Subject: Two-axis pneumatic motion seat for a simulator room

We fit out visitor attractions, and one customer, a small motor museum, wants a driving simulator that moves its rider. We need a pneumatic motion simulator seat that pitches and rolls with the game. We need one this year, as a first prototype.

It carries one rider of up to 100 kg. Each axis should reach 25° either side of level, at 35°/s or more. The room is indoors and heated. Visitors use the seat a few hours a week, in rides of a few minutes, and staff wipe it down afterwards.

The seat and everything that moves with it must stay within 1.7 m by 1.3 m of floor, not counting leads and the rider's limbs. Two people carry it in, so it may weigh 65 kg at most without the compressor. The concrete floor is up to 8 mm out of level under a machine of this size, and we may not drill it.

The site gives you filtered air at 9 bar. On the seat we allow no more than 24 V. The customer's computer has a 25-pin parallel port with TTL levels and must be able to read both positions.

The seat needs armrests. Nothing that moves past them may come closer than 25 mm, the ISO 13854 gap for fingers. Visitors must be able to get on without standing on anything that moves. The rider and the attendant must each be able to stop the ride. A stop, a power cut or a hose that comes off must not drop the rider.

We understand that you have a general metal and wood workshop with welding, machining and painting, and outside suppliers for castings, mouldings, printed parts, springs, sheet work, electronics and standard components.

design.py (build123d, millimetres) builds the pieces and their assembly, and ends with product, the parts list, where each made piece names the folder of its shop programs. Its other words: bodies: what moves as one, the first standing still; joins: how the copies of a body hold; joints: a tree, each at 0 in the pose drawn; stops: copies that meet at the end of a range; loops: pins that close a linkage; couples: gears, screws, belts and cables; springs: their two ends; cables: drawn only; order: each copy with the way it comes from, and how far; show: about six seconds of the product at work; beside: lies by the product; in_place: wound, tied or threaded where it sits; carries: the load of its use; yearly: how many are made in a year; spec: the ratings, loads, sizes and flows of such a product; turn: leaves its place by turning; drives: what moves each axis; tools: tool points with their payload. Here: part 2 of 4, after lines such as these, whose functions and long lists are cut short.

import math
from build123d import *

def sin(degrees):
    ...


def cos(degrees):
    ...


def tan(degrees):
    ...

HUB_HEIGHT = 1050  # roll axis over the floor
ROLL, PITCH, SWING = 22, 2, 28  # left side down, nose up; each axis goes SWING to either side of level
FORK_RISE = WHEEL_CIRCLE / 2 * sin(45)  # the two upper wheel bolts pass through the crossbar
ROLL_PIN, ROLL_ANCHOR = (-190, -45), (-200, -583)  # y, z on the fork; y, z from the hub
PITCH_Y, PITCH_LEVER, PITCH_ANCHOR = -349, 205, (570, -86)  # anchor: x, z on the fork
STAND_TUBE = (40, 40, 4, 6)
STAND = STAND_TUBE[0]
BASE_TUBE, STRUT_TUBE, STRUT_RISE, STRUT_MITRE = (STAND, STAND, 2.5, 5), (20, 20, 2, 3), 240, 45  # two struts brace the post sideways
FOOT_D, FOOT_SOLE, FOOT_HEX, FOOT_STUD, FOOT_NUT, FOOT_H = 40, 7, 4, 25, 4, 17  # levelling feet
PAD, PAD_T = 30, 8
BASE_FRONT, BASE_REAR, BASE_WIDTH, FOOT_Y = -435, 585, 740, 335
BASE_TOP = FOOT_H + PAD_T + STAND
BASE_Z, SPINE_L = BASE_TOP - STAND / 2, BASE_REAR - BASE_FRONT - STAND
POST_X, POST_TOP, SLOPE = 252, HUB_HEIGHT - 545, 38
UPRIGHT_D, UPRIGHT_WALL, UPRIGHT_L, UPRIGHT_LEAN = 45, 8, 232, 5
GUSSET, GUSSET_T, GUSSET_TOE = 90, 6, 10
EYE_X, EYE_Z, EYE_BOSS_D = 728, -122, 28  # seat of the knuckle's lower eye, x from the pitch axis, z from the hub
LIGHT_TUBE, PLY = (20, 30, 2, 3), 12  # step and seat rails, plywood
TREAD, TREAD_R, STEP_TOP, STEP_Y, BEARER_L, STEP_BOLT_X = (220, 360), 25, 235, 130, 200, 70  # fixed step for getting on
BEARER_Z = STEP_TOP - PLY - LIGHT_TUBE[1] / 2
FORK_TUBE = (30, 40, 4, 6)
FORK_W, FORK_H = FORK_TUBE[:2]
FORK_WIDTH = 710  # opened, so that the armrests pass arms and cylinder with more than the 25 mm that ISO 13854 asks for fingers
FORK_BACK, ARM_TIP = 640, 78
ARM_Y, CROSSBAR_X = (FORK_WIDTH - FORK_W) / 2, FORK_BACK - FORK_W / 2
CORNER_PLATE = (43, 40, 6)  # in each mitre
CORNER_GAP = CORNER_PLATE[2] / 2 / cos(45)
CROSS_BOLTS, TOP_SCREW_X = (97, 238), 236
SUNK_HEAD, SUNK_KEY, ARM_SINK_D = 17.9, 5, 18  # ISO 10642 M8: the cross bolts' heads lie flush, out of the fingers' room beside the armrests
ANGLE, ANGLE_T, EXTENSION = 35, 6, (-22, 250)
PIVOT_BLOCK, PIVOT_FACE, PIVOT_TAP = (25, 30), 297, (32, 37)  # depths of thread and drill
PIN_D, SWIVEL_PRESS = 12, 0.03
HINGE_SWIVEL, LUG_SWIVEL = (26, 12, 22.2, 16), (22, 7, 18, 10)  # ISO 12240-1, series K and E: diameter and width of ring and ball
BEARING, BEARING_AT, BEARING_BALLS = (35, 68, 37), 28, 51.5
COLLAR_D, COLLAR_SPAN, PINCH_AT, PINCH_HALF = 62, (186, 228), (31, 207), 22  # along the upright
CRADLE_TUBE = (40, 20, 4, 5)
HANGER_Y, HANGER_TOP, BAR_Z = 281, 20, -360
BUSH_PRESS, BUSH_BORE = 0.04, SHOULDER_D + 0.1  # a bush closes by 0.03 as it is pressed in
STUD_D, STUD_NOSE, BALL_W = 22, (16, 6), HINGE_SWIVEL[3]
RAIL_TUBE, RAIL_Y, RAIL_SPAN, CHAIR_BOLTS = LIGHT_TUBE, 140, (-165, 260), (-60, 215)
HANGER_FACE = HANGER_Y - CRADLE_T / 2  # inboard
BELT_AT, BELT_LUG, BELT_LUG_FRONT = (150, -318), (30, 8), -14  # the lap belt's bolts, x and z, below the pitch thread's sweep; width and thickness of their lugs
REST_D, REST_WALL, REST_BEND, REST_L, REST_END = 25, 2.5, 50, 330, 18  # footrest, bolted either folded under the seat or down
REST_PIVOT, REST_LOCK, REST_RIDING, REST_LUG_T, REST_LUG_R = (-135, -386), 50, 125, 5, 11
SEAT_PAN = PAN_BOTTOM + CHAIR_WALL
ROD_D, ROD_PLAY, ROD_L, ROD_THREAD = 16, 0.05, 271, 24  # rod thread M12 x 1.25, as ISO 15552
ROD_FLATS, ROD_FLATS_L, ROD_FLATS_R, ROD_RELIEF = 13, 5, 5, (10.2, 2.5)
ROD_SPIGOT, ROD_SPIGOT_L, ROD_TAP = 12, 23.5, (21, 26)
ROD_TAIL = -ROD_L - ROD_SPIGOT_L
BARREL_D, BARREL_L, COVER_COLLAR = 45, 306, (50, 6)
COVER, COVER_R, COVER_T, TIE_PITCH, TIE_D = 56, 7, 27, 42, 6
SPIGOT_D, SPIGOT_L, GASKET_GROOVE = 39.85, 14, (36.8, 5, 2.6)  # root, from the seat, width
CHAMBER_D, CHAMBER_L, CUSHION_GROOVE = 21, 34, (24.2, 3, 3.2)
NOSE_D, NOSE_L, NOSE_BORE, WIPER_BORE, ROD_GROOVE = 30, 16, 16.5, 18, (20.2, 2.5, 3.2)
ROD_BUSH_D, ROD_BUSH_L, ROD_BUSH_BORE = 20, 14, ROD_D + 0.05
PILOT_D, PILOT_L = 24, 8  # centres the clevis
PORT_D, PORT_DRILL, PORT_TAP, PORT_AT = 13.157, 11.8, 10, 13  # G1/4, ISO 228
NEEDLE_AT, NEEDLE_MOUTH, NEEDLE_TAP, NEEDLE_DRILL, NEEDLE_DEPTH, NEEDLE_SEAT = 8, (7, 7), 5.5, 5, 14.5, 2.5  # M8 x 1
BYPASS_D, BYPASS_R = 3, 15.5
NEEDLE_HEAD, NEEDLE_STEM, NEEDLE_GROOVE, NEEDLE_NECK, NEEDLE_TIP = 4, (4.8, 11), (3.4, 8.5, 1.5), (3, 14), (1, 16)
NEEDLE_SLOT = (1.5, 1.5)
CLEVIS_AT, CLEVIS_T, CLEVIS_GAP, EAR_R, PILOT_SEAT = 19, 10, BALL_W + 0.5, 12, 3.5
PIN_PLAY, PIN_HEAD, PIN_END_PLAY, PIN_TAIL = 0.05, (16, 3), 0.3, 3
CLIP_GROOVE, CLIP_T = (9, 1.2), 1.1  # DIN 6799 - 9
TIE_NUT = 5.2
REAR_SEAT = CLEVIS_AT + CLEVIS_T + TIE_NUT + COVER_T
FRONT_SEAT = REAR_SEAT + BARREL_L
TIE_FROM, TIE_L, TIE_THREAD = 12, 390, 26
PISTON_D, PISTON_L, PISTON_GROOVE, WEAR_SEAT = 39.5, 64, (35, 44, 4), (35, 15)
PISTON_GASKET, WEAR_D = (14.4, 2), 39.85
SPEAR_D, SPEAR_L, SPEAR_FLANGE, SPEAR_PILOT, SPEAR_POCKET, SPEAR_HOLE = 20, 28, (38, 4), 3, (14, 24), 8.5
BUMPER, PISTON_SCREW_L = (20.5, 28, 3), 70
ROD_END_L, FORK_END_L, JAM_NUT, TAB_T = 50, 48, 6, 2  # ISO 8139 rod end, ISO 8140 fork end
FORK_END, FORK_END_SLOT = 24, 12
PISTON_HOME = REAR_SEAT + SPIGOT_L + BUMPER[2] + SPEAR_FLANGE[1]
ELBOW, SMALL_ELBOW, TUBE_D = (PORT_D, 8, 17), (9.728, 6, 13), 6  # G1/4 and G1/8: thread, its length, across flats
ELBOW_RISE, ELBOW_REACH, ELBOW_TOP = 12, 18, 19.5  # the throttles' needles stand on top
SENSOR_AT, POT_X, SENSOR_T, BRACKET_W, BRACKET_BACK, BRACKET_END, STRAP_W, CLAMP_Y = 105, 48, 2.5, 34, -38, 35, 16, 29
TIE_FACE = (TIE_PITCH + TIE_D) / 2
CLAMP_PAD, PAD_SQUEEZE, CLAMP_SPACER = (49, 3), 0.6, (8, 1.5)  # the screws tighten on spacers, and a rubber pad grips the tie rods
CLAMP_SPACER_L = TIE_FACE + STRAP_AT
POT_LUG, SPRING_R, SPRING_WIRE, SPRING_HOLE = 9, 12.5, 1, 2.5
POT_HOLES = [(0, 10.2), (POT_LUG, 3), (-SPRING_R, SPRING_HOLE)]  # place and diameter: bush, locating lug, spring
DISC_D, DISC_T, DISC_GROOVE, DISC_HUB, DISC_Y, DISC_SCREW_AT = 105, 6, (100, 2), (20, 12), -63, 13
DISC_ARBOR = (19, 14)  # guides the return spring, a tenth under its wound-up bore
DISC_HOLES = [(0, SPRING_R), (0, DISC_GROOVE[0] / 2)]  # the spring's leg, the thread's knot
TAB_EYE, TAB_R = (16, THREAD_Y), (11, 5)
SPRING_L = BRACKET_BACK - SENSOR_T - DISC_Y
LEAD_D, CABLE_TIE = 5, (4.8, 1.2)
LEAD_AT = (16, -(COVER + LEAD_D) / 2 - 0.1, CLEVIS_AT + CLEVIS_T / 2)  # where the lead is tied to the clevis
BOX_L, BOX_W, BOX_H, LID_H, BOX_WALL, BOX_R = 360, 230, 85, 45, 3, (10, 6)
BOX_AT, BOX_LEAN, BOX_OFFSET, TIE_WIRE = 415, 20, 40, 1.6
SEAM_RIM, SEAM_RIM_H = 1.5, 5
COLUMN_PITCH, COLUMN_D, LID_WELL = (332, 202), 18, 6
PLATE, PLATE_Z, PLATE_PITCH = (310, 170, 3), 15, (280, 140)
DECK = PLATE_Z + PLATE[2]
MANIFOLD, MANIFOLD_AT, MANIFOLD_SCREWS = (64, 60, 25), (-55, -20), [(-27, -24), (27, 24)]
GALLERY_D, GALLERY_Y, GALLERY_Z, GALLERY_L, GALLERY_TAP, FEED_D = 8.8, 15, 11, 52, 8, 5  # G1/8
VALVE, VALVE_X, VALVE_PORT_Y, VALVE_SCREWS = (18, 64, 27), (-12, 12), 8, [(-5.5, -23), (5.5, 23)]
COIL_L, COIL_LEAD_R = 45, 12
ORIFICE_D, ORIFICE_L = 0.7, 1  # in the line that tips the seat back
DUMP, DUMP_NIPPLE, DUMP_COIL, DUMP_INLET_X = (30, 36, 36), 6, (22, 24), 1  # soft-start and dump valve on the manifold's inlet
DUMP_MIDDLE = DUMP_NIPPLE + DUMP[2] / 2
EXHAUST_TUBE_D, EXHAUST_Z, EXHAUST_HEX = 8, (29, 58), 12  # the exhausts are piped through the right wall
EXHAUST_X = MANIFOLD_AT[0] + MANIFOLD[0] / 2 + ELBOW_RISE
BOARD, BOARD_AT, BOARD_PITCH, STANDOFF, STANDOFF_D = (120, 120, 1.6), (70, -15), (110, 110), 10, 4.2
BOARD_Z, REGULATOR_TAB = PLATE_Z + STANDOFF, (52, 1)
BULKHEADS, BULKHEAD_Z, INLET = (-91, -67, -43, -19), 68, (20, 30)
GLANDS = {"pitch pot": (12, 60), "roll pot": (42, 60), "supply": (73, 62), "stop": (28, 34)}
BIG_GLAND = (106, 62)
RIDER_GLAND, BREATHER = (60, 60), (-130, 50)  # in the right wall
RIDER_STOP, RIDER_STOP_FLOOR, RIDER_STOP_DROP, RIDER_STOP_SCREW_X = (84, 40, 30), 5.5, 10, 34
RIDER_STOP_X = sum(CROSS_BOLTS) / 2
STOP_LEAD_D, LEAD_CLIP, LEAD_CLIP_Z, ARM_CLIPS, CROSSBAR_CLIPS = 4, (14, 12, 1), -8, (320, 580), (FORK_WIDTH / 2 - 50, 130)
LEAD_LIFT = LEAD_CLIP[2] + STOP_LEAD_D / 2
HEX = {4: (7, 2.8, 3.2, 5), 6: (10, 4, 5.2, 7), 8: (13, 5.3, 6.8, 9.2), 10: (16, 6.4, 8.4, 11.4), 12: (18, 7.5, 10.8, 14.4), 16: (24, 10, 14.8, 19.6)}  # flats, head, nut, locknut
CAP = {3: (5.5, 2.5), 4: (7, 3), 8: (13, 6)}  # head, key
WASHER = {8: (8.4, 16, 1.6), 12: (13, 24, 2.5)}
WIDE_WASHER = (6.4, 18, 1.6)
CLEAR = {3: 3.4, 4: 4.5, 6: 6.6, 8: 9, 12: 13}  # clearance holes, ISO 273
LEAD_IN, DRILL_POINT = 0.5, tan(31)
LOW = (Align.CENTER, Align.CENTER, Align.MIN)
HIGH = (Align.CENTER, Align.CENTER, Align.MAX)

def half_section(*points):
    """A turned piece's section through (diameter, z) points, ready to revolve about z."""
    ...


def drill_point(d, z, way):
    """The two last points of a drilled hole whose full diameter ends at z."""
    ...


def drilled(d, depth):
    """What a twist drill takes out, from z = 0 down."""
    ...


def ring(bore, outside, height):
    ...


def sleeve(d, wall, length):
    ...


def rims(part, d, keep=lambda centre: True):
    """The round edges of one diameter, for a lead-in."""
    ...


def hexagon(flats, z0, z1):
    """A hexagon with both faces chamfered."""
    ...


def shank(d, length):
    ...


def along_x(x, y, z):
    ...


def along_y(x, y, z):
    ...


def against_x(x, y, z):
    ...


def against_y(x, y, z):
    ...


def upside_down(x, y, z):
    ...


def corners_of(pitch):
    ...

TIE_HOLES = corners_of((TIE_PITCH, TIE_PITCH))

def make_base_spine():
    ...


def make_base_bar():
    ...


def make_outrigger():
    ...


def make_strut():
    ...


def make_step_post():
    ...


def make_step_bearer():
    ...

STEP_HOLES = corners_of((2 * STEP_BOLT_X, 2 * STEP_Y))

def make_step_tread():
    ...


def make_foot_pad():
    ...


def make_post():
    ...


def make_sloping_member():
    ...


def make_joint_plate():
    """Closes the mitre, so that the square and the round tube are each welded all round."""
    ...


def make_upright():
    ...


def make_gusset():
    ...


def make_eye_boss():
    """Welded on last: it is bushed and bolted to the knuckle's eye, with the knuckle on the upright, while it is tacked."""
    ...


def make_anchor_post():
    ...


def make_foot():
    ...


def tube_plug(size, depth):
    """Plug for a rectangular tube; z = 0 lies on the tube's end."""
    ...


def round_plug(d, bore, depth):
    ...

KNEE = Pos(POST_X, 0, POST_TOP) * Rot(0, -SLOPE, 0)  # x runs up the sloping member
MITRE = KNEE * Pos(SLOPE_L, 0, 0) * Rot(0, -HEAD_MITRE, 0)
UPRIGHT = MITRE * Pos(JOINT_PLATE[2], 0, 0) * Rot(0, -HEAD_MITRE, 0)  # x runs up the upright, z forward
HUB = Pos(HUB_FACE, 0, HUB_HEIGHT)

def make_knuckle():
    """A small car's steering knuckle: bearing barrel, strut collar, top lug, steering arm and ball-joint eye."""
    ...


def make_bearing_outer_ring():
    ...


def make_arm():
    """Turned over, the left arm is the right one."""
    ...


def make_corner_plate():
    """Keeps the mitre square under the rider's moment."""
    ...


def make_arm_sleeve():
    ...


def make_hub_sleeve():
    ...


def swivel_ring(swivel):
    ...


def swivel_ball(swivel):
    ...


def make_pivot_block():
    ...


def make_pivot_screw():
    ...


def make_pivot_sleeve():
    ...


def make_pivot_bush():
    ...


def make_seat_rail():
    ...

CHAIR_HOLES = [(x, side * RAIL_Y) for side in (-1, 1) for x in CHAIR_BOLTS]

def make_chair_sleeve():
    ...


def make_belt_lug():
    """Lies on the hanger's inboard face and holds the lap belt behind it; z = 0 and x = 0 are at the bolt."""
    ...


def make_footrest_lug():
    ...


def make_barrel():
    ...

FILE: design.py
def cover(needle_side):
    """What both covers share. z = 0 seats on the barrel, and the spigot points to -z."""
    root, at, width = GASKET_GROOVE
    groove, inset, wide = CUSHION_GROOVE
    needle = (along_y if needle_side > 0 else against_y)(0, needle_side * COVER / 2, NEEDLE_AT)
    with BuildPart() as part:
        with BuildSketch():
            RectangleRounded(COVER, COVER, COVER_R)
            with Locations(*TIE_HOLES):
                Circle(CLEAR[6] / 2, mode=Mode.SUBTRACT)
        extrude(amount=COVER_T)
        with Locations((0, 0, -COVER_COLLAR[1])):
            add(ring(BARREL_D + 0.2, *COVER_COLLAR))
        revolve(half_section((0, 0), (SPIGOT_D, 0), (SPIGOT_D, -at), (root, -at), (root, -at - width), (SPIGOT_D, -at - width), (SPIGOT_D, 1 - SPIGOT_L),
                             (SPIGOT_D - 2, -SPIGOT_L), (0, -SPIGOT_L)), Axis.Z)
        revolve(half_section((0, -SPIGOT_L), (CHAMBER_D, -SPIGOT_L), (CHAMBER_D, inset - SPIGOT_L), (groove, inset - SPIGOT_L), (groove, inset + wide - SPIGOT_L),
                             (CHAMBER_D, inset + wide - SPIGOT_L), (CHAMBER_D, CHAMBER_L - SPIGOT_L), (0, CHAMBER_L - SPIGOT_L)), Axis.Z, mode=Mode.SUBTRACT)
        chamfer(rims(part, CHAMBER_D, lambda centre: centre.Z < 1 - SPIGOT_L), LEAD_IN)
        with Locations(along_x(COVER / 2, 0, PORT_AT)):
            Cylinder(PORT_D / 2, PORT_TAP, align=HIGH, mode=Mode.SUBTRACT)
            Cylinder(PORT_DRILL / 2, COVER / 2, align=HIGH, mode=Mode.SUBTRACT)
        with Locations(needle):
            Cylinder(8 / 2, NEEDLE_TAP, align=HIGH, mode=Mode.SUBTRACT)
            add(drilled(*NEEDLE_MOUTH), mode=Mode.SUBTRACT)  # its point leads the needle's seal in
            add(drilled(NEEDLE_DRILL, NEEDLE_DEPTH), mode=Mode.SUBTRACT)
            Cylinder(NEEDLE_SEAT / 2, COVER / 2, align=HIGH, mode=Mode.SUBTRACT)
        with Locations(upside_down(0, needle_side * BYPASS_R, -SPIGOT_L)):
            Cylinder(BYPASS_D / 2, SPIGOT_L + NEEDLE_AT, align=HIGH, mode=Mode.SUBTRACT)  # cushion air escapes past the needle
    return part.part


def make_front_cover():
    groove, inset, wide = ROD_GROOVE
    nose, floor = COVER_T + NOSE_L, CHAMBER_L - SPIGOT_L
    with BuildPart() as part:
        add(cover(1))
        revolve(half_section((0, COVER_T), (NOSE_D, COVER_T), (NOSE_D, nose - 1), (NOSE_D - 2, nose), (0, nose)), Axis.Z)
        revolve(half_section((0, floor), (CHAMBER_D, floor), (ROD_BUSH_D, floor + LEAD_IN), (ROD_BUSH_D, floor + ROD_BUSH_L), (NOSE_BORE, floor + ROD_BUSH_L),
                             (NOSE_BORE, nose - inset - wide), (groove, nose - inset - wide), (groove, nose - inset), (WIPER_BORE, nose - inset), (WIPER_BORE, nose), (0, nose)), Axis.Z, mode=Mode.SUBTRACT)
    return part.part


def make_rear_cover():
    end = COVER_T + PILOT_L
    with BuildPart() as part:
        add(cover(-1))
        revolve(half_section((0, COVER_T), (PILOT_D - 0.2, COVER_T), (PILOT_D - 0.2, end - 1), (PILOT_D - 2.2, end), (0, end)), Axis.Z)
    return part.part


def make_clevis():
    with BuildPart() as clevis:
        with BuildSketch(Plane.XY.offset(CLEVIS_AT)):
            RectangleRounded(COVER, COVER, COVER_R)
            with Locations(*TIE_HOLES):
                Circle(CLEAR[6] / 2, mode=Mode.SUBTRACT)
        extrude(amount=CLEVIS_T)
        with BuildSketch(Plane.XZ):
            Circle(EAR_R)
            with Locations((0, CLEVIS_AT / 2)):
                Rectangle(2 * EAR_R, CLEVIS_AT)
            Circle(PIN_D / 2, mode=Mode.SUBTRACT)
        extrude(amount=COVER / 2, both=True)
        with Locations((0, 0, CLEVIS_AT)):
            Box(COVER, CLEVIS_GAP, COVER, align=HIGH, mode=Mode.SUBTRACT)
        with Locations((0, 0, CLEVIS_AT + CLEVIS_T)):
            Cylinder(PILOT_D / 2, PILOT_SEAT, align=HIGH, mode=Mode.SUBTRACT)
        chamfer(rims(clevis, PIN_D, lambda centre: abs(centre.Y) > CLEVIS_GAP), LEAD_IN)
    return clevis.part


def make_tie_rod():
    with BuildPart() as rod:
        Cylinder(TIE_D / 2, TIE_L, align=LOW)
        chamfer(rod.edges().filter_by(GeomType.CIRCLE), LEAD_IN)
    return rod.part


def make_piston_rod():
    """z = 0 is the shoulder behind the M12 x 1.25 thread."""
    d, spigot, end = ROD_D - ROD_PLAY, ROD_SPIGOT - ROD_PLAY, ROD_TAIL
    with BuildPart() as rod:
        revolve(half_section((0, ROD_THREAD), (10, ROD_THREAD), (12, ROD_THREAD - 1), (12, ROD_RELIEF[1]), ROD_RELIEF, (ROD_RELIEF[0], 0), (d - 1.5, 0), (d, -2),
                             (d, LEAD_IN - ROD_L), (d - 2 * LEAD_IN, -ROD_L), (spigot, -ROD_L), (spigot, end + 1), (spigot - 1, end),
                             (8, end), (8, end + ROD_TAP[0]), (6.8, end + ROD_TAP[0]), *drill_point(6.8, end + ROD_TAP[1], 1)), Axis.Z)
        with BuildSketch(Plane.YZ):
            with Locations(*[(side * (ROD_FLATS / 2 + ROD_FLATS_R), 0) for side in (-1, 1)]):
                SlotCenterToCenter(2 * ROD_FLATS_L, 2 * ROD_FLATS_R, rotation=90)  # spanner flats
        extrude(amount=ROD_D, both=True, mode=Mode.SUBTRACT)
    return rod.part


def make_piston():
    root, at, width = PISTON_GROOVE
    with BuildPart() as piston:
        revolve(half_section((ROD_SPIGOT, 0), (WEAR_SEAT[0] - 1, 0), (WEAR_SEAT[0], LEAD_IN), WEAR_SEAT, (PISTON_D, WEAR_SEAT[1]), (PISTON_D, at), (root, at), (root, at + width),
                             (PISTON_D, at + width), (PISTON_D, PISTON_L - 1), (PISTON_D - 2, PISTON_L), (PISTON_GASKET[0], PISTON_L),
                             (PISTON_GASKET[0], PISTON_L - PISTON_GASKET[1]), (ROD_SPIGOT, PISTON_L - PISTON_GASKET[1])), Axis.Z)
        chamfer(rims(piston, ROD_SPIGOT, lambda centre: centre.Z < 1), LEAD_IN)
    return piston.part


def make_wear_ring():
    length = WEAR_SEAT[1] - 0.3
    with BuildPart() as band:
        revolve(half_section((WEAR_SEAT[0] + 0.1, 0), (WEAR_D - 1, 0), (WEAR_D, LEAD_IN), (WEAR_D, length - LEAD_IN), (WEAR_D - 1, length), (WEAR_SEAT[0] + 0.1, length)), Axis.Z)
    return band.part


SPEAR_END = SPEAR_FLANGE[1] + SPEAR_L
SPEAR = [(SPEAR_FLANGE[0], 0), SPEAR_FLANGE, (SPEAR_D, SPEAR_FLANGE[1]), (SPEAR_D, SPEAR_END - 4), (SPEAR_D - 2, SPEAR_END)]


def make_front_cushion_ring():
    with BuildPart() as spear:
        revolve(half_section((ROD_SPIGOT, 0), *SPEAR, (ROD_D, SPEAR_END), (ROD_D, SPEAR_FLANGE[1]), (ROD_SPIGOT, SPEAR_FLANGE[1])), Axis.Z)
        chamfer(rims(spear, ROD_SPIGOT, lambda centre: centre.Z > 1) + rims(spear, ROD_D, lambda centre: centre.Z > SPEAR_L), 0.4)
    return spear.part


def make_rear_cushion_ring():
    pilot, floor = ROD_SPIGOT - ROD_PLAY, SPEAR_END - SPEAR_POCKET[1]
    with BuildPart() as spear:
        revolve(half_section((SPEAR_HOLE, -SPEAR_PILOT), (pilot - 1, -SPEAR_PILOT), (pilot, LEAD_IN - SPEAR_PILOT), (pilot, 0), *SPEAR, (SPEAR_POCKET[0], SPEAR_END),
                             (SPEAR_POCKET[0], floor), (SPEAR_HOLE, floor)), Axis.Z)
    return spear.part


def make_bumper():
    return ring(*BUMPER)


def make_rod_bush():
    press, bore = ROD_BUSH_D + BUSH_PRESS, ROD_BUSH_BORE
    with BuildPart() as bush:
        revolve(half_section((bore + 1, 0), (press, 0), (press, ROD_BUSH_L - LEAD_IN), (press - 1, ROD_BUSH_L), (bore, ROD_BUSH_L), (bore, LEAD_IN)), Axis.Z)
    return bush.part


def make_cushion_seal():
    """One-way lip seal: cushion air presses its lip on the ring, and air from the port lifts it and reaches the whole piston."""
    groove, _, width = CUSHION_GROOVE
    heel, middle = width - 0.2, (groove + SPEAR_D) / 2
    with BuildPart() as seal:
        revolve(half_section((SPEAR_D - 0.4, 0.2), (SPEAR_D + 0.8, 0.2), (middle, width / 2), (groove - 1, 0.2), (groove + 0.5, 0.2), (groove, heel), (CHAMBER_D, heel)), Axis.Z)
    return seal.part


def make_rod_seal():
    """Lip seal and wiper in one."""
    groove, inset, width = ROD_GROOVE
    heel, middle, tip = width - 0.2, (groove + ROD_D) / 2, width + inset + 0.5
    with BuildPart() as seal:
        revolve(half_section((ROD_D - 0.4, 0.2), (ROD_D + 0.8, 0.2), (middle, width / 2), (groove - 1, 0.2), (groove + 0.5, 0.2), (groove, heel), (WIPER_BORE - 0.1, heel),
                             (WIPER_BORE - 0.1, tip - 2), (ROD_D + 0.6, tip), (ROD_D - 0.3, tip), (ROD_D + 0.2, tip - 2), (ROD_D + 0.2, heel)), Axis.Z)
    return seal.part


def make_cushion_needle():
    (stem, stem_l), (root, at, width), (neck, neck_l), (tip, length) = NEEDLE_STEM, NEEDLE_GROOVE, NEEDLE_NECK, NEEDLE_TIP
    with BuildPart() as needle:
        revolve(half_section((0, 0), (8, 0), (8, 0.7 - NEEDLE_HEAD), (6.6, -NEEDLE_HEAD), (stem, -NEEDLE_HEAD), (stem, -at), (root, -at), (root, -at - width), (stem, -at - width),
                             (stem, -stem_l), (neck, -stem_l), (neck, -neck_l), (tip, -length), (0, -length)), Axis.Z)  # M8 x 1
        Box(10, *NEEDLE_SLOT, align=HIGH, mode=Mode.SUBTRACT)
    return needle.part


def hinge_pin(grip):
    d, (root, width) = PIN_D - PIN_PLAY, CLIP_GROOVE
    groove = -grip - PIN_END_PLAY
    end = groove - width - PIN_TAIL
    with BuildPart() as pin:
        revolve(half_section((0, PIN_HEAD[1]), PIN_HEAD, (PIN_HEAD[0], 0), (d, 0), (d, groove), (root, groove), (root, end + PIN_TAIL), (d, end + PIN_TAIL), (d, end + 1),
                             (d - 2, end), (0, end)), Axis.Z)
    return pin.part


def make_clevis_pin():
    return hinge_pin(COVER)


def make_fork_end_pin():
    return hinge_pin(FORK_END)


def make_e_clip():
    with BuildPart() as clip:
        add(ring(CLIP_GROOVE[0], 18.5, CLIP_T))
        with Locations((6, 0, 0)):
            Box(12, 7.6, 4, mode=Mode.SUBTRACT)
    return clip.part


def make_rod_end():
    """ISO 8139 rod end, M12 x 1.25; the eye's axis is y."""
    with BuildPart() as end:
        with BuildSketch(Plane.XZ):
            Circle(32 / 2)
            Polygon((-8, -26), (8, -26), (13, -9), (-13, -9), align=None)
        extrude(amount=6, both=True)
        revolve(half_section((0, -17), (12, -17), (17.5, -24), (17.5, -ROD_END_L + 6), (0, -ROD_END_L + 6)), Axis.Z)
        add(hexagon(19, -ROD_END_L, -ROD_END_L + 7))
        Sphere(HINGE_SWIVEL[2] / 2 + 0.05, mode=Mode.SUBTRACT)
        with Locations((0, 0, -ROD_END_L)):
            Cylinder(12 / 2, 22, align=LOW, mode=Mode.SUBTRACT)
    return end.part


def make_fork_end():
    """ISO 8140 fork end, 12 x 24, M12 x 1.25; the pin's axis is y."""
    with BuildPart() as end:
        with BuildSketch(Plane.XZ) as side:
            with Locations((0, -8)):
                Rectangle(FORK_END, 44)
            chamfer(side.vertices().group_by(Axis.Y)[-1], 5)
            Circle(PIN_D / 2, mode=Mode.SUBTRACT)
        extrude(amount=FORK_END / 2, both=True)
        chamfer(rims(end, PIN_D), LEAD_IN)
        with Locations((0, 0, -FORK_END)):
            Box(30, FORK_END_SLOT, 50, align=LOW, mode=Mode.SUBTRACT)
        with Locations((0, 0, -FORK_END_L)):
            Cylinder(20 / 2, 18, align=LOW)
            Cylinder(12 / 2, FORK_END_L - FORK_END, align=LOW, mode=Mode.SUBTRACT)
    return end.part


def elbow(thread, length, flats, tube=TUBE_D):
    """Swivelling push-in elbow; the tube leaves along +x."""
    with BuildPart() as part:
        Cylinder(thread / 2, length, align=HIGH)
        add(hexagon(flats, 0, 4.5))
        Cylinder((tube + 4.5) / 2, ELBOW_TOP, align=LOW)
        with Locations(along_x(0, 0, ELBOW_RISE)):
            Cylinder((tube + 6) / 2, ELBOW_REACH, align=LOW)
            Cylinder(tube / 2, ELBOW_REACH, align=LOW, mode=Mode.SUBTRACT)
        with Locations((0, 0, -length)):
            Cylinder((tube - 1) / 2, length + ELBOW_RISE, align=LOW, mode=Mode.SUBTRACT)
    return part.part


def throttle_elbow(size):
    """Its needle throttles the air one way, and a check valve lets it run free the other."""
    with BuildPart() as part:
        add(elbow(*size))
        add(hexagon(8, ELBOW_TOP, ELBOW_TOP + 3))  # the needle's lock nut
        with Locations((0, 0, ELBOW_TOP)):
            Cylinder(5 / 2, 6, align=LOW)
        with Locations((0, 0, ELBOW_TOP + 6)):
            Box(6, 1, 1.5, align=HIGH, mode=Mode.SUBTRACT)
    return part.part


def make_port_elbow():
    """Throttles the air that leaves its port: it sets the speed of one axis one way, and lets the seat down slowly if a tube comes off."""
    with BuildPart() as part:
        add(throttle_elbow(ELBOW))
        with Locations(against_x(-4, 0, ELBOW_RISE)):
            Cylinder(6 / 2, 5, align=LOW)  # bleed button
    return part.part


# ================================================================ Stroke sensor
def make_sensor_bracket():
    """One leg lies on two tie rods, the other carries the potentiometer."""
    t, back = SENSOR_T, BRACKET_BACK
    with BuildPart() as bracket:
        with BuildSketch() as section:
            Polygon((TIE_FACE, back - t), (POT_X + BRACKET_W / 2, back - t), (POT_X + BRACKET_W / 2, back), (TIE_FACE + t, back), (TIE_FACE + t, BRACKET_END), (TIE_FACE, BRACKET_END), align=None)
            fillet(section.vertices().sort_by_distance((TIE_FACE + t, back, 0))[0], t)
            fillet(section.vertices().sort_by_distance((TIE_FACE, back - t, 0))[0], 2 * t)
        extrude(amount=BRACKET_W / 2, both=True)
        with Locations(along_x(TIE_FACE, -CLAMP_Y, 0), along_x(TIE_FACE, CLAMP_Y, 0)):
            Cylinder(CLEAR[4] / 2, t, align=LOW, mode=Mode.SUBTRACT)
        for z, d in POT_HOLES:
            with Locations(against_y(POT_X, back, z)):
                Cylinder(d / 2, t, align=LOW, mode=Mode.SUBTRACT)
    return bracket.part


def make_sensor_strap():
    with BuildPart() as strap:
        with BuildSketch():
            RectangleRounded(STRAP_W, 2 * BRACKET_END + 2, 3)
            with Locations((0, -CLAMP_Y), (0, CLAMP_Y)):
                Circle(CLEAR[4] / 2, mode=Mode.SUBTRACT)
        extrude(amount=SENSOR_T)
    return strap.part


def make_clamp_pad():
    with BuildPart() as pad:
        Box(STRAP_W, *CLAMP_PAD, align=LOW)
    return pad.part


def make_clamp_spacer():
    return sleeve(*CLAMP_SPACER, CLAMP_SPACER_L)


def make_potentiometer():
    with BuildPart() as pot:
        Cylinder(24 / 2, 14, align=HIGH)
        Cylinder(10 / 2, 9, align=LOW)
        with Locations((0, POT_LUG, 0)):
            Cylinder(2.8 / 2, 2, align=LOW)
        with Locations((0, -14, -8)):
            Box(14, 8, 8)  # keyed socket
        with Locations((0, 0, -10)):
            Cylinder(6.05 / 2, 19, align=LOW, mode=Mode.SUBTRACT)
            Cylinder(12 / 2, 4, align=LOW, mode=Mode.SUBTRACT)
    return pot.part


def make_potentiometer_shaft():
    end = BRACKET_BACK - DISC_Y + DISC_T + DISC_HUB[1]
    with BuildPart() as shaft:
        revolve(half_section((0, -9.9), (11.5, -9.9), (11.5, -6.1), (5.97, -6.1), (5.97, end), (0, end)), Axis.Z)
        with Locations((2.5 + 2, 0, end)):
            Box(4, 6, 12, align=HIGH, mode=Mode.SUBTRACT)  # flat for the set screw
    return shaft.part


def make_sensor_disc():
    (root, width), end = DISC_GROOVE, DISC_T + DISC_HUB[1]
    rim, (arbor, arbor_l) = (DISC_T - width) / 2, DISC_ARBOR
    with BuildPart() as disc:
        revolve(half_section((6, -arbor_l), (arbor - 2 * LEAD_IN, -arbor_l), (arbor, LEAD_IN - arbor_l), (arbor, 0),
                             (DISC_D, 0), (DISC_D, rim), (root, rim), (root, rim + width), (DISC_D, rim + width), (DISC_D, DISC_T), (DISC_HUB[0], DISC_T),
                             (DISC_HUB[0], end - LEAD_IN), (DISC_HUB[0] - 1, end), (6, end)), Axis.Z)
        chamfer(rims(disc, 6, lambda centre: centre.Z < 1), LEAD_IN)
        with Locations(along_x(0, 0, DISC_SCREW_AT)):
            Cylinder(4 / 2, DISC_HUB[0], align=LOW, mode=Mode.SUBTRACT)  # M4
        with Locations(*DISC_HOLES):
            Hole(SPRING_HOLE / 2)
    return disc.part


def make_return_spring():
    """Torsion spring with axial legs."""
    with BuildPart() as spring:
        with Locations((0, 0, 1)):
            add(ring(2 * SPRING_R - SPRING_WIRE, 2 * SPRING_R + SPRING_WIRE, SPRING_L - 2))  # the coils
        with Locations((0, -SPRING_R, 2)):
            Cylinder(SPRING_WIRE * 0.48, 2 + SENSOR_T + 1, align=HIGH)
        with Locations((0, SPRING_R, SPRING_L - 2)):
            Cylinder(SPRING_WIRE * 0.48, 2 + DISC_T, align=LOW)
    return spring.part


def make_thread_tab():
    (big, small), (x, y) = TAB_R, TAB_EYE
    reach = math.hypot(x, y)
    way, open_by = math.degrees(math.atan2(y, x)), math.degrees(math.acos((big - small) / reach))
    with BuildPart() as tab:
        with BuildSketch():
            Circle(big)
            with Locations(TAB_EYE):
                Circle(small)
            a, b = way - open_by, way + open_by
            Polygon((big * cos(a), big * sin(a)), (x + small * cos(a), y + small * sin(a)), (x + small * cos(b), y + small * sin(b)), (big * cos(b), big * sin(b)), align=None)
            Circle(12.3 / 2, mode=Mode.SUBTRACT)
            with Locations(TAB_EYE):
                Circle(SPRING_HOLE / 2, mode=Mode.SUBTRACT)
        extrude(amount=TAB_T)
    return tab.part


def make_cable_tie():
    """Round the clevis plate and the potentiometer's lead."""
    (width, t), inner = CABLE_TIE, COVER / 2 - COVER_R
    lead = (LEAD_AT[0], LEAD_AT[1] - LEAD_D / 2 + COVER_R)
    with BuildPart() as tie:
        for grown, mode in ((COVER_R + t, Mode.ADD), (COVER_R, Mode.SUBTRACT)):
            with BuildSketch():
                Polygon((inner, inner), (-inner, inner), (-inner, -inner), lead, (inner, -inner), align=None)
                offset(amount=grown)
            extrude(amount=width / 2, both=True, mode=mode)
        with Locations(along_x(COVER / 2, 0, 0)):
            Box(8, 7, 5, align=LOW)  # head
    return tie.part


# ================================================================ Control box
EDGE_R, EDGE_AT = STAND_TUBE[3], STAND / 2 - STAND_TUBE[3]
BOX_ON_MEMBER = Pos(0, EDGE_AT, -EDGE_AT) * Rot(BOX_LEAN, 0, 0) * upside_down(0, -BOX_OFFSET, -EDGE_R)  # its back bears on the member's edge


def tray(height):
    """Either half of the box, open toward +z, with its four corner columns."""
    with BuildPart() as half:
        with BuildSketch():
            RectangleRounded(BOX_L, BOX_W, BOX_R[0])
        extrude(amount=height)
        fillet(half.faces().sort_by(Axis.Z)[0].edges(), BOX_R[1])
        with BuildSketch(Plane.XY.offset(height)):
            RectangleRounded(BOX_L + 2 * SEAM_RIM, BOX_W + 2 * SEAM_RIM, BOX_R[0] + SEAM_RIM)
        extrude(amount=-SEAM_RIM_H)
        chamfer(half.faces().sort_by(Axis.Z)[-1].edges(), 2)
        with BuildSketch(Plane.XY.offset(BOX_WALL)):
            RectangleRounded(BOX_L - 2 * BOX_WALL, BOX_W - 2 * BOX_WALL, BOX_R[0] - BOX_WALL)
            with Locations(*[(x * 1.03, y * 1.05) for x, y in corners_of(COLUMN_PITCH)]):
                RectangleRounded(COLUMN_D + 10, COLUMN_D + 10, COLUMN_D / 2, mode=Mode.SUBTRACT)
        extrude(amount=height, mode=Mode.SUBTRACT)
    return half.part


def make_box():
    with BuildPart() as box:
        add(tray(BOX_H))
        with Locations(*[(x, y, BOX_WALL) for x, y in corners_of(PLATE_PITCH)]):
            Cylinder(11 / 2, PLATE_Z - BOX_WALL, align=LOW)
            Cylinder(3.3 / 2, PLATE_Z, align=LOW, mode=Mode.SUBTRACT)
        with Locations(*corners_of(COLUMN_PITCH)):
            Cylinder(12 / 2, BOX_H - 25, align=LOW, mode=Mode.SUBTRACT)  # wells for wall fixing
        with Locations(*[(x, y, BOX_H) for x, y in corners_of(COLUMN_PITCH)]):
            Cylinder(3.3 / 2, 16, align=HIGH, mode=Mode.SUBTRACT)
        left = [(x, BULKHEAD_Z, 12.2) for x in BULKHEADS] + [(x, z, 12.2) for x, z in GLANDS.values()] + [(*BIG_GLAND, 16.2)]
        right = [(EXHAUST_X, z, 16.2) for z in EXHAUST_Z] + [(*BREATHER, 16.2), (*RIDER_GLAND, 12.2)]
        walls = [(along_y(x, BOX_W / 2, z), d) for x, z, d in left] + [(against_y(x, -BOX_W / 2, z), d) for x, z, d in right]
        for place, d in [*walls, (against_x(-BOX_L / 2, *INLET), 12.2)]:
            with Locations(place):
                Cylinder(d / 2, BOX_WALL, align=HIGH, mode=Mode.SUBTRACT)
    return box.part


def make_lid():
    with BuildPart() as lid:
        add(tray(LID_H))
        with Locations(*corners_of(COLUMN_PITCH)):
            Hole(4.6 / 2)
            Cylinder(11 / 2, LID_H - LID_WELL, align=LOW, mode=Mode.SUBTRACT)
    return lid.part


def make_tie_wire():
    """Two strands run along the lid and up both ends of the box, and meet over the sloping member."""
    r = TIE_WIRE / 2
    bend, end, lid = EDGE_R + r, BOX_L / 2 + SEAM_RIM + r, BOX_H + LID_H + r
    near, top, far = [(BOX_ON_MEMBER.inverse() * Pos(0, y, z)).position for y, z in ((-EDGE_AT, -EDGE_AT), (-EDGE_AT - bend, EDGE_AT + bend), (EDGE_AT, EDGE_AT))]
    saddle = [(near.Y + bend, lid), (near.Y + bend, near.Z - bend * tan(BOX_LEAN / 2)), (top.Y, top.Z), (far.Y - bend, far.Z - bend * tan(45 - BOX_LEAN / 2)), (far.Y - bend, lid)]
    with BuildPart() as wire:
        with BuildLine() as path:
            FilletPolyline(*[(end, y, z) for y, z in saddle], *[(-end, y, z) for y, z in saddle[::-1]], radius=bend, close=True)
        with BuildSketch(Plane(path.wire() @ 0, z_dir=path.wire() % 0)):
            Circle(r)
        sweep()
    return wire.part

BOARD_HOLES = [(BOARD_AT[0] + x, BOARD_AT[1] + y) for x, y in corners_of(BOARD_PITCH)]
MANIFOLD_HOLES = [(MANIFOLD_AT[0] + x, MANIFOLD_AT[1] + y) for x, y in MANIFOLD_SCREWS]
VALVE_HOLES = [(at + x, y) for at in VALVE_X for x, y in VALVE_SCREWS]
VALVE_TAP, MANIFOLD_TAP = (9.5, 11.5), (9, 12)  # depths of thread and drill


def make_mounting_plate():
    with BuildPart() as plate:
        with BuildSketch():
            RectangleRounded(*PLATE[:2], 6)
            for holes, d in ((corners_of(PLATE_PITCH), 5), (BOARD_HOLES, STANDOFF_D), (MANIFOLD_HOLES, CLEAR[4])):
                with Locations(*holes):
                    Circle(d / 2, mode=Mode.SUBTRACT)
        extrude(amount=PLATE[2])
    return plate.part


def make_manifold():
    """The middle gallery feeds both valves; the outer two take their exhausts."""
    length, _, top = MANIFOLD
    with BuildPart() as block:
        Box(*MANIFOLD, align=LOW)
        with Locations(against_x(-length / 2, 0, GALLERY_Z), along_x(length / 2, -GALLERY_Y, GALLERY_Z), along_x(length / 2, GALLERY_Y, GALLERY_Z)):
            add(drilled(GALLERY_D, GALLERY_L), mode=Mode.SUBTRACT)
            Cylinder(SMALL_ELBOW[0] / 2, GALLERY_TAP, align=HIGH, mode=Mode.SUBTRACT)
        with Locations(*[(x, y, top) for x in VALVE_X for y in (-GALLERY_Y, 0, GALLERY_Y)]):
            add(drilled(FEED_D, top - GALLERY_Z), mode=Mode.SUBTRACT)
        with Locations(*[(x, y, top) for x, y in VALVE_HOLES]):
            add(drilled(2.5, VALVE_TAP[1]), mode=Mode.SUBTRACT)
            Cylinder(3 / 2, VALVE_TAP[0], align=HIGH, mode=Mode.SUBTRACT)
        with Locations(*[upside_down(x, y, 0) for x, y in MANIFOLD_SCREWS]):
            add(drilled(3.3, MANIFOLD_TAP[1]), mode=Mode.SUBTRACT)
            Cylinder(4 / 2, MANIFOLD_TAP[0], align=HIGH, mode=Mode.SUBTRACT)
    return block.part


def make_valve():
    width, length, height = VALVE
    with BuildPart() as valve:
        Box(*VALVE, align=LOW)
        with Locations(*[(0, side * (length + COIL_L) / 2, height / 2 + 1) for side in (-1, 1)]):
            Box(width - 1, COIL_L, height - 4)
        with Locations((0, -VALVE_PORT_Y, height), (0, VALVE_PORT_Y, height)):
            Cylinder(SMALL_ELBOW[0] / 2, 8, align=HIGH, mode=Mode.SUBTRACT)
        with Locations(*[(0, y) for y in (-GALLERY_Y, 0, GALLERY_Y)]):
            Cylinder(FEED_D / 2, 8, align=LOW, mode=Mode.SUBTRACT)
        with Locations(*VALVE_SCREWS):
            Hole(CLEAR[3] / 2)
    return valve.part


def make_valve_elbow():
    """Throttles the air that leaves the valve, so that a stroke against an empty chamber is slow too."""
    return throttle_elbow(SMALL_ELBOW)


def make_restrictor_elbow():
    """Meters the air that tips the seat back. The rider's weight works that way too, and with the full supply behind it would overload the rod side."""
    thread, length, _ = SMALL_ELBOW
    with BuildPart() as part:
        add(elbow(*SMALL_ELBOW))
        with Locations((0, 0, -length / 2)):
            add(ring(ORIFICE_D, thread, ORIFICE_L))  # it lifts off for the air that comes back
    return part.part


def make_dump_valve():
    """Screws into the manifold's inlet and lies on the mounting plate."""
    height, width, _ = DUMP
    with BuildPart() as valve:
        Cylinder(SMALL_ELBOW[0] / 2, SMALL_ELBOW[1], align=HIGH)
        add(hexagon(SMALL_ELBOW[2], 0, DUMP_NIPPLE))
        with Locations((height / 2 - GALLERY_Z, 0, DUMP_MIDDLE)):
            Box(*DUMP)
            with Locations((0, -(width + COIL_L) / 2, 0)):
                Box(DUMP_COIL[0], COIL_L, DUMP_COIL[1])
            Cylinder(11 / 2, DUMP[2] / 2 + 12, align=LOW)  # silencer
        with Locations((0, 0, -SMALL_ELBOW[1])):
            Cylinder(6 / 2, SMALL_ELBOW[1] + DUMP_MIDDLE, align=LOW, mode=Mode.SUBTRACT)
        with Locations(along_y(DUMP_INLET_X, width / 2, DUMP_MIDDLE)):
            Cylinder(SMALL_ELBOW[0] / 2, GALLERY_TAP, align=HIGH, mode=Mode.SUBTRACT)
    return valve.part


def make_supply_fitting():
    return elbow(*SMALL_ELBOW)


def make_exhaust_elbow():
    return elbow(*SMALL_ELBOW, EXHAUST_TUBE_D)


def make_exhaust_bulkhead():
    with BuildPart() as bulkhead:
        Cylinder(16 / 2, 16, align=HIGH)
        add(hexagon(19, 0, EXHAUST_HEX))
        Hole(EXHAUST_TUBE_D / 2)
        with Locations((0, 0, EXHAUST_HEX)):
            Cylinder(PORT_D / 2, PORT_TAP, align=HIGH, mode=Mode.SUBTRACT)
    return bulkhead.part


def make_silencer():
    thread, length, flats = ELBOW
    with BuildPart() as silencer:
        Cylinder(thread / 2, length, align=HIGH)
        add(hexagon(flats, 0, 4))
        revolve(half_section((0, 4), (14, 4), (11, 20), (0, 20)), Axis.Z)  # sintered bronze
        Cylinder(EXHAUST_TUBE_D / 2, 2 * length, mode=Mode.SUBTRACT)
    return silencer.part


def make_bulkhead_union():
    with BuildPart() as union:
        Cylinder(12 / 2, 16, align=HIGH)
        add(hexagon(15, 0, 5))
        Cylinder(11 / 2, 12, align=LOW)
        Hole(TUBE_D / 2)
    return union.part


def make_air_inlet():
    with BuildPart() as inlet:
        revolve(half_section((0, -16), (12, -16), (12, 0), (14, 0), (14, 24), (12, 24), (12, 44), (0, 44)), Axis.Z)
        add(hexagon(17, 0, 8))
        add(hexagon(17, 22, 32))
        add(hexagon(21, 44, 62))
        Hole(TUBE_D / 2)
    return inlet.part


def make_breather():
    with BuildPart() as breather:
        Cylinder(16 / 2, 12, align=HIGH)
        add(hexagon(19, 0, 8))
        Hole(9 / 2)
    return breather.part


def gland(thread, flats, height, cable):
    with BuildPart() as part:
        Cylinder(thread / 2, 8, align=HIGH)
        add(hexagon(flats, 0, 3.5))
        revolve(half_section((0, 3), (0.8 * flats, 3), (0.8 * flats, 5.5), (1.12 * flats, 5.5), (1.12 * flats, height - 6), (1.06 * flats, height - 4.9), (0.8 * flats, height), (0, height)), Axis.Z)
        Hole(cable / 2)
    return part.part


def make_board():
    with BuildPart() as board:
        with BuildSketch():
            Rectangle(*BOARD[:2])
            with Locations(*corners_of(BOARD_PITCH)):
                Circle(3.2 / 2, mode=Mode.SUBTRACT)
            with Locations(REGULATOR_TAB):
                Circle(3.5 / 2, mode=Mode.SUBTRACT)
        extrude(amount=BOARD[2])
    return board.part


def case(length, width, height):
    with BuildPart() as part:
        Box(length, width, height, align=LOW)
        fillet(part.edges().filter_by(Axis.Z), 6)
    return part.part


def make_stop_button():
    with BuildPart() as button:
        revolve(half_section((0, 0), (28, 0), (28, 18), (40, 18), (40, 25), (30, 30), (0, 32)), Axis.Z)
    return button.part


def make_reset_button():
    with BuildPart() as button:
        revolve(half_section((0, 0), (29, 0), (29, 9), (23, 10), (22, 12), (0, 12)), Axis.Z)
    return button.part


def make_rider_stop():
    with BuildPart() as station:
        add(case(*RIDER_STOP))
        with Locations(*[(side * RIDER_STOP_SCREW_X, -RIDER_STOP_DROP, RIDER_STOP[2]) for side in (-1, 1)]):
            CounterBoreHole(CLEAR[4] / 2, 9 / 2, RIDER_STOP[2] - RIDER_STOP_FLOOR)
    return station.part


def make_rider_stop_button():
    with BuildPart() as button:
        revolve(half_section((0, 0), (22, 0), (22, 10), (32, 10), (32, 16), (24, 20), (0, 21)), Axis.Z)
    return button.part


def make_lead_clip():
    with BuildPart() as clip:
        Box(*LEAD_CLIP, align=LOW)
        Box(6, STOP_LEAD_D + 2.5, LEAD_LIFT + STOP_LEAD_D / 2 + 1.2, align=LOW)
        with Locations(along_x(0, 0, LEAD_LIFT + 0.1)):
            Cylinder(STOP_LEAD_D / 2 + 0.05, 6, mode=Mode.SUBTRACT)
    return clip.part


# ================================================================ Fasteners and seals
def hex_bolt(d, length):
    with BuildPart() as bolt:
        add(hexagon(HEX[d][0], 0, HEX[d][1]))
        revolve(shank(d, length), Axis.Z)
    return bolt.part


def nut(d, flats, height, collar=0):
    with BuildPart() as part:
        add(hexagon(flats, 0, height))
        if collar:
            revolve(half_section((0, height), (0.94 * flats, height), (0.8 * flats, collar), (0, collar)), Axis.Z)
        Hole(d / 2)
    return part.part


def locknut(d):
    return nut(d, HEX[d][0], *HEX[d][2:])


def cap_screw(d, length):
    with BuildPart() as screw:
        Cylinder(CAP[d][0] / 2, d, align=LOW)
        chamfer(screw.edges().sort_by(Axis.Z)[-1], d / 10)
        revolve(shank(d, length), Axis.Z)
        with BuildSketch(Plane.XY.offset(d)):
            RegularPolygon(CAP[d][1] / 2, 6, major_radius=False)
        extrude(amount=-0.55 * d, mode=Mode.SUBTRACT)
    return screw.part


def countersunk_screw(d, length, head, key):
    with BuildPart() as screw:
        revolve(half_section((0, 0), (head, 0), (0, -head / 2)), Axis.Z)
        revolve(shank(d, length), Axis.Z)
        with BuildSketch():
            RegularPolygon(key / 2, 6, major_radius=False)
        extrude(amount=-0.4 * d, mode=Mode.SUBTRACT)
    return screw.part


def round_head_screw(d, length, head, height, point=0):
    with BuildPart() as screw:
        revolve(half_section((0, 0), (head, 0), (head, 0.35 * height), (0.55 * head, height), (0, height)), Axis.Z)
        revolve(half_section((0, 0), (d, 0), (d, point - length), (0.8, -length), (0, -length)) if point else shank(d, length), Axis.Z)
        with BuildSketch(Plane.XY.offset(height)):
            RegularPolygon(0.2 * head, 6)
        extrude(amount=-0.6 * height, mode=Mode.SUBTRACT)
    return screw.part


def set_screw(d, length):
    with BuildPart() as screw:
        revolve(shank(d, length), Axis.Z)
        with BuildSketch():
            RegularPolygon(d / 4, 6, major_radius=False)
        extrude(amount=-d / 2, mode=Mode.SUBTRACT)
    return screw.part


def o_ring(bore, cord):
    with BuildPart() as seal:
        Torus((bore + cord) / 2, cord / 2)
    return seal.part


# ================================================================ Frames
def spot(frame, x=0, y=0, z=0):
    return (frame * Pos(x, y, z)).position


def way(frame, x, y, z):
    return spot(frame, x, y, z) - spot(frame)


WORLD = Location()
SPINDLE = HUB * Rot(ROLL, 0, 0)
FORK = Pos(0, 0, HUB_HEIGHT) * Rot(ROLL, 0, 0) * Pos(0, 0, FORK_RISE)
CRADLE = FORK * Rot(0, PITCH, 0)
BOX = KNEE * Pos(BOX_AT, 0, 0) * BOX_ON_MEMBER
BLOCK = BOX * Pos(*MANIFOLD_AT, DECK)
VALVES = [BLOCK * Pos(x, 0, MANIFOLD[2]) for x in VALVE_X]
VALVE_OUTLETS = [valve * Pos(0, y, VALVE[2]) * Rot(0, 0, turn) for valve, y, turn in
                 ((VALVES[0], -VALVE_PORT_Y, 160), (VALVES[0], VALVE_PORT_Y, 90), (VALVES[1], VALVE_PORT_Y, 90), (VALVES[1], -VALVE_PORT_Y, 20))]
UNIONS = [BOX * along_y(x, BOX_W / 2, BULKHEAD_Z) for x in BULKHEADS]
ENTRIES = {name: BOX * along_y(x, BOX_W / 2, z) for name, (x, z) in {**GLANDS, "computer": BIG_GLAND}.items()}
ENTRIES["rider stop"] = BOX * against_y(RIDER_GLAND[0], -BOX_W / 2, RIDER_GLAND[1])
SMALL_ENTRIES = [ENTRIES[name] for name in (*GLANDS, "rider stop")]
DUMP_VALVE = BLOCK * against_x(-MANIFOLD[0] / 2, 0, GALLERY_Z)
SUPPLY = DUMP_VALVE * along_y(DUMP_INLET_X, DUMP[1] / 2, DUMP_MIDDLE) * Rot(0, 0, -90)
EXHAUST_PORTS = [BLOCK * along_x(MANIFOLD[0] / 2, y, GALLERY_Z) * Rot(0, 0, turn) for y, turn in ((-GALLERY_Y, -90), (GALLERY_Y, -135))]
EXHAUSTS = [BOX * against_y(EXHAUST_X, -BOX_W / 2, z) for z in EXHAUST_Z]
AIR_INLET = BOX * against_x(-BOX_L / 2, *INLET)
VENT = BOX * against_y(BREATHER[0], -BOX_W / 2, BREATHER[1])
SIDES = (-1, 1)  # left, right


def cylinder_frame(rear, eye, pin):
    return Location(Plane(rear, x_dir=pin.cross(eye - rear), z_dir=eye - rear))


# Copy 1 of each cylinder piece drives pitch, copy 2 roll.
REAR_PINS = [spot(FORK, PITCH_ANCHOR[0], PITCH_Y, PITCH_ANCHOR[1]), Vector(BASE_REAR, ROLL_ANCHOR[0], HUB_HEIGHT + ROLL_ANCHOR[1])]
ROD_PINS = [spot(CRADLE, 0, PITCH_Y, -PITCH_LEVER), spot(FORK, CROSSBAR_X, *ROLL_PIN)]
PIN_WAYS = [way(FORK, 0, -1, 0), Vector(1, 0, 0)]
SPANS = [(eye - rear).length for rear, eye in zip(REAR_PINS, ROD_PINS)]
CYLINDERS = [cylinder_frame(*each) for each in zip(REAR_PINS, ROD_PINS, PIN_WAYS)]
EYES = [c * Pos(0, 0, span) for c, span in zip(CYLINDERS, SPANS)]
TABS = [eye * Pos(0, 0, -length - TAB_T) for eye, length in zip(EYES, (ROD_END_L, FORK_END_L))]
SHOULDERS = [tab * Pos(0, 0, -JAM_NUT) for tab in TABS]
PISTONS = [shoulder * Pos(0, 0, -ROD_L - SPEAR_FLANGE[1] - PISTON_L) for shoulder in SHOULDERS]
EXTENDED = [(spot(p) - spot(c)).length - PISTON_HOME for p, c in zip(PISTONS, CYLINDERS)]
PORT_TURNS = (0, 180)  # the pitch ports point down, the roll ports toward the box
FRONTS = [c * Pos(0, 0, FRONT_SEAT) * Rot(0, 0, turn) for c, turn in zip(CYLINDERS, PORT_TURNS)]
REARS = [c * Rot(0, 0, turn) * upside_down(0, 0, REAR_SEAT) for c, turn in zip(CYLINDERS, PORT_TURNS)]
COVERS = [FRONTS[0], REARS[0], FRONTS[1], REARS[1]]
PORTS = [c * along_x(COVER / 2, 0, PORT_AT) for c in COVERS]
NEEDLES = [c * (along_y(0, COVER / 2, NEEDLE_AT) if k % 2 == 0 else against_y(0, -COVER / 2, NEEDLE_AT)) for k, c in enumerate(COVERS)]
POTS = [c * against_y(POT_X, BRACKET_BACK, SENSOR_AT) for c in CYLINDERS]
DISCS = [c * against_y(POT_X, DISC_Y, SENSOR_AT) for c in CYLINDERS]
HINGES = [FORK * against_y(PITCH_ANCHOR[0], PITCH_Y, PITCH_ANCHOR[1]), Pos(REAR_PINS[1]) * Location(Plane.YZ) * Rot(0, 0, 180)]
LUG = FORK * Pos(CROSSBAR_X, *ROLL_PIN) * Location(Plane.YZ)
CORNERS = [FORK * Pos(CROSSBAR_X - CORNER_GAP / 2, side * (ARM_Y - CORNER_GAP / 2), 0) * Rot(0, 0, side * 45) * against_y(0, CORNER_PLATE[2] / 2, 0) for side in SIDES]
FLOOR_TUBES = (BASE_FRONT, BASE_REAR, POST_X)
FEET = [(x, side * FOOT_Y) for x in FLOOR_TUBES for side in SIDES]
STEP_BOLTS = [Pos(BASE_FRONT + x, y, STEP_TOP) for x, y in STEP_HOLES]
STOP_MOUNT = FORK * along_y(RIDER_STOP_X, FORK_WIDTH / 2 + ANGLE_T, -RIDER_STOP_DROP)
CLIPS = [FORK * along_y(x, FORK_WIDTH / 2, LEAD_CLIP_Z) for x in ARM_CLIPS] + [FORK * along_x(FORK_BACK, y, LEAD_CLIP_Z) * Rot(0, 0, -90) for y in CROSSBAR_CLIPS]
PIVOTS = [CRADLE * along_y(0, -HANGER_Y, 0), CRADLE * against_y(0, HANGER_Y, 0)]  # z points inboard
FORK_PIVOTS = [FORK * along_y(0, -PIVOT_FACE, 0) * Rot(0, 0, 180), FORK * against_y(0, PIVOT_FACE, 0)]
CROSS_HOLES = [FORK * (along_y if side < 0 else against_y)(x, side * (ARM_Y - FORK_W / 2), 0) for side in SIDES for x in CROSS_BOLTS]
TOP_HOLES = [FORK * Pos(TOP_SCREW_X, side * ARM_Y, FORK_H / 2 + ANGLE_T) for side in SIDES]
UPPER_WHEEL = [FORK * against_x(FORK_BACK - FORK_W, side * FORK_RISE, 0) for side in SIDES]
LOWER_WHEEL = [FORK * against_x(FORK_BACK, side * FORK_RISE, -2 * FORK_RISE) for side in SIDES]
SEAT_HOLES = [CRADLE * Pos(x, y, SEAT_PAN) for x, y in CHAIR_HOLES]
REST_BOLTS = [CRADLE * (against_y if side < 0 else along_y)(REST_PIVOT[0] + x, side * (RAIL_Y - RAIL_TUBE[0] / 2), REST_PIVOT[1]) for side in SIDES for x in (0, REST_LOCK)]
PINCH = UPRIGHT * against_y(PINCH_AT[1], -PINCH_HALF, -PINCH_AT[0])
STUD = CRADLE * against_y(0, PITCH_Y + BALL_W / 2, -PITCH_LEVER)
BELT_HOLES = [CRADLE * (against_y if side < 0 else along_y)(BELT_AT[0], side * HANGER_FACE, BELT_AT[1]) for side in SIDES]  # z points outboard

if __name__ == "__main__":
    base_bar, gusset, foot, arm, arm_sleeve, hub_sleeve = make_base_bar(), make_gusset(), make_foot(), make_arm(), make_arm_sleeve(), make_hub_sleeve()
    outrigger, strut, step_post, step_bearer, foot_nut, step_bolt = make_outrigger(), make_strut(), make_step_post(), make_step_bearer(), nut(8, HEX[8][0], FOOT_NUT), round_head_screw(6, 55, 10.5, 3.3)
    foot_pad, corner_plate, hinge_ring, hinge_ball = make_foot_pad(), make_corner_plate(), swivel_ring(HINGE_SWIVEL), swivel_ball(HINGE_SWIVEL)
    base_plug, arm_plug, hanger_plug, rail_plug = tube_plug(BASE_TUBE, 14), tube_plug(FORK_TUBE, 8), tube_plug(CRADLE_TUBE, 8), tube_plug(RAIL_TUBE, 12)
    rest_plug = round_plug(REST_D, REST_D - 2 * REST_WALL, 8)
    pivot_block, pivot_screw, pivot_sleeve, pivot_bush, seat_rail, footrest_lug = make_pivot_block(), make_pivot_screw(), make_pivot_sleeve(), make_pivot_bush(), make_seat_rail(), make_footrest_lug()
    barrel, front_cover, rear_cover, clevis, tie_rod, piston_rod, piston = make_barrel(), make_front_cover(), make_rear_cover(), make_clevis(), make_tie_rod(), make_piston_rod(), make_piston()
    wear_ring, front_ring, rear_ring, bumper, rod_bush, needle = make_wear_ring(), make_front_cushion_ring(), make_rear_cushion_ring(), make_bumper(), make_rod_bush(), make_cushion_needle()
    clevis_pin, e_clip, port_elbow, bracket, strap, tab = make_clevis_pin(), make_e_clip(), make_port_elbow(), make_sensor_bracket(), make_sensor_strap(), make_thread_tab()
    pot, pot_shaft, disc, spring, cable_tie = make_potentiometer(), make_potentiometer_shaft(), make_sensor_disc(), make_return_spring(), make_cable_tie()
    valve, valve_elbow, silencer, union, exhaust_elbow, exhaust_bulkhead = make_valve(), make_valve_elbow(), make_silencer(), make_bulkhead_union(), make_exhaust_elbow(), make_exhaust_bulkhead()
    chair_sleeve, clamp_pad, clamp_spacer, lead_clip = make_chair_sleeve(), make_clamp_pad(), make_clamp_spacer(), make_lead_clip()
    belt_lug, belt_bolt = make_belt_lug(), hex_bolt(8, 25)
    washer_8, washer_12, wide_washer, nut_4, locknut_6, locknut_8 = ring(*WASHER[8]), ring(*WASHER[12]), ring(*WIDE_WASHER), nut(4, HEX[4][0], HEX[4][2]), locknut(6), locknut(8)
    long_wheel_bolt, short_wheel_bolt, cross_bolt, top_screw, rest_bolt = hex_bolt(12, 55), hex_bolt(12, 25), countersunk_screw(8, 70, SUNK_HEAD, SUNK_KEY), hex_bolt(4, 12), hex_bolt(6, 40)
    chair_bolt, tie_nut, jam_nut, pot_nut = round_head_screw(6, 60, 10.5, 3.3), nut(6, 10, TIE_NUT), nut(12, 18, JAM_NUT), nut(10, 16, 5)
    piston_screw, clamp_screw, disc_screw = cap_screw(8, PISTON_SCREW_L), cap_screw(4, 60), set_screw(4, 8)
    short_cap_screw, valve_screw, board_screw, standoff = cap_screw(4, 10), cap_screw(3, 35), round_head_screw(3, 6, 5.6, 2.4), ring(3, STANDOFF_D, STANDOFF)
    plate_screw, lid_screw = round_head_screw(4.2, 13, 8, 3.5, 3.4), round_head_screw(4.2, 19, 8, 3.5, 3.4)
    small_gland, wall_nut, big_wall_nut = gland(12, 15, 22, 6), nut(12, 15, 4), nut(16, 19, 4)
    barrel_gasket, cushion_seal, rod_seal, piston_seal, piston_gasket, needle_seal = o_ring(36, 2), make_cushion_seal(), make_rod_seal(), o_ring(34.5, 3), o_ring(11.7, 1.5), o_ring(3.2, 1)
    inside = upside_down(0, 0, -BOX_WALL)

    assembly = Compound(children=[
        Pos(BASE_FRONT + STAND / 2, 0, BASE_Z) * make_base_spine(),  # Base spine-1
        *[Pos(x, 0, BASE_Z) * Rot(0, 0, 90) * base_bar for x in (BASE_FRONT, BASE_REAR)],  # Base bar
        *[Pos(POST_X, 0, BASE_Z) * Rot(0, 0, side * 90) * outrigger for side in SIDES],  # Outrigger
        *[Pos(x, y, FOOT_H + PAD_T / 2) * foot_pad for x, y in FEET],  # Foot pad
        against_x(POST_X, 0, BASE_TOP) * make_post(),  # Post-1
        *[Pos(POST_X, 0, BASE_TOP) * Rot(0, 0, turn) * against_y(STAND / 2, GUSSET_T / 2, 0) * gusset for turn in (0, 180)],  # Gusset
        *[Pos(POST_X, 0, BASE_TOP) * Rot(0, 0, side * 90) * Pos(STAND / 2 + STRUT_RISE, 0, 0) * Rot(0, STRUT_MITRE - 180, 0) * strut for side in SIDES],  # Strut
        *[against_x(BASE_FRONT, side * STEP_Y, BASE_TOP) * step_post for side in SIDES],  # Step post
        *[Pos(BASE_FRONT, side * STEP_Y, BEARER_Z) * step_bearer for side in SIDES],  # Step bearer
        *[facing(BASE_FRONT + end * BEARER_L / 2, side * STEP_Y, BEARER_Z) * Rot(0, 0, 90) * rail_plug for end, facing in zip(SIDES, (against_x, along_x)) for side in SIDES],  # Step plug
        Pos(BASE_FRONT, 0, STEP_TOP - PLY) * make_step_tread(),  # Step tread-1
        *[hole * wide_washer for hole in STEP_BOLTS],  # Step washer
        *[hole * Pos(0, 0, WIDE_WASHER[2]) * step_bolt for hole in STEP_BOLTS],  # Step bolt
        *[hole * upside_down(0, 0, -PLY - LIGHT_TUBE[1]) * locknut_6 for hole in STEP_BOLTS],  # Step nut
        KNEE * make_sloping_member(),  # Sloping member-1
        MITRE * along_x(0, 0, 0) * make_joint_plate(),  # Joint plate-1
        UPRIGHT * make_upright(),  # Upright-1
        along_x(EYE_X, 0, HUB_HEIGHT + EYE_Z) * make_eye_boss(),  # Eye boss-1
        against_x(BASE_REAR, ROLL_ANCHOR[0], BASE_TOP) * make_anchor_post(),  # Anchor post-1
        *[Pos(x, y, 0) * foot for x, y in FEET],  # Foot
        *[upside_down(x, y, FOOT_H) * foot_nut for x, y in FEET],  # Foot nut
        *[facing(x, side * BASE_WIDTH / 2, BASE_Z) * base_plug for x in FLOOR_TUBES for side, facing in zip(SIDES, (against_y, along_y))],  # Tube plug
        UPRIGHT * along_x(UPRIGHT_L, 0, 0) * round_plug(UPRIGHT_D - 1, UPRIGHT_D - 2 * UPRIGHT_WALL, 14),  # Upright plug-1
        HUB * make_knuckle(),  # Steering knuckle-1
        HUB * along_x(BEARING_AT, 0, 0) * make_bearing_outer_ring(),  # Wheel bearing outer ring-1
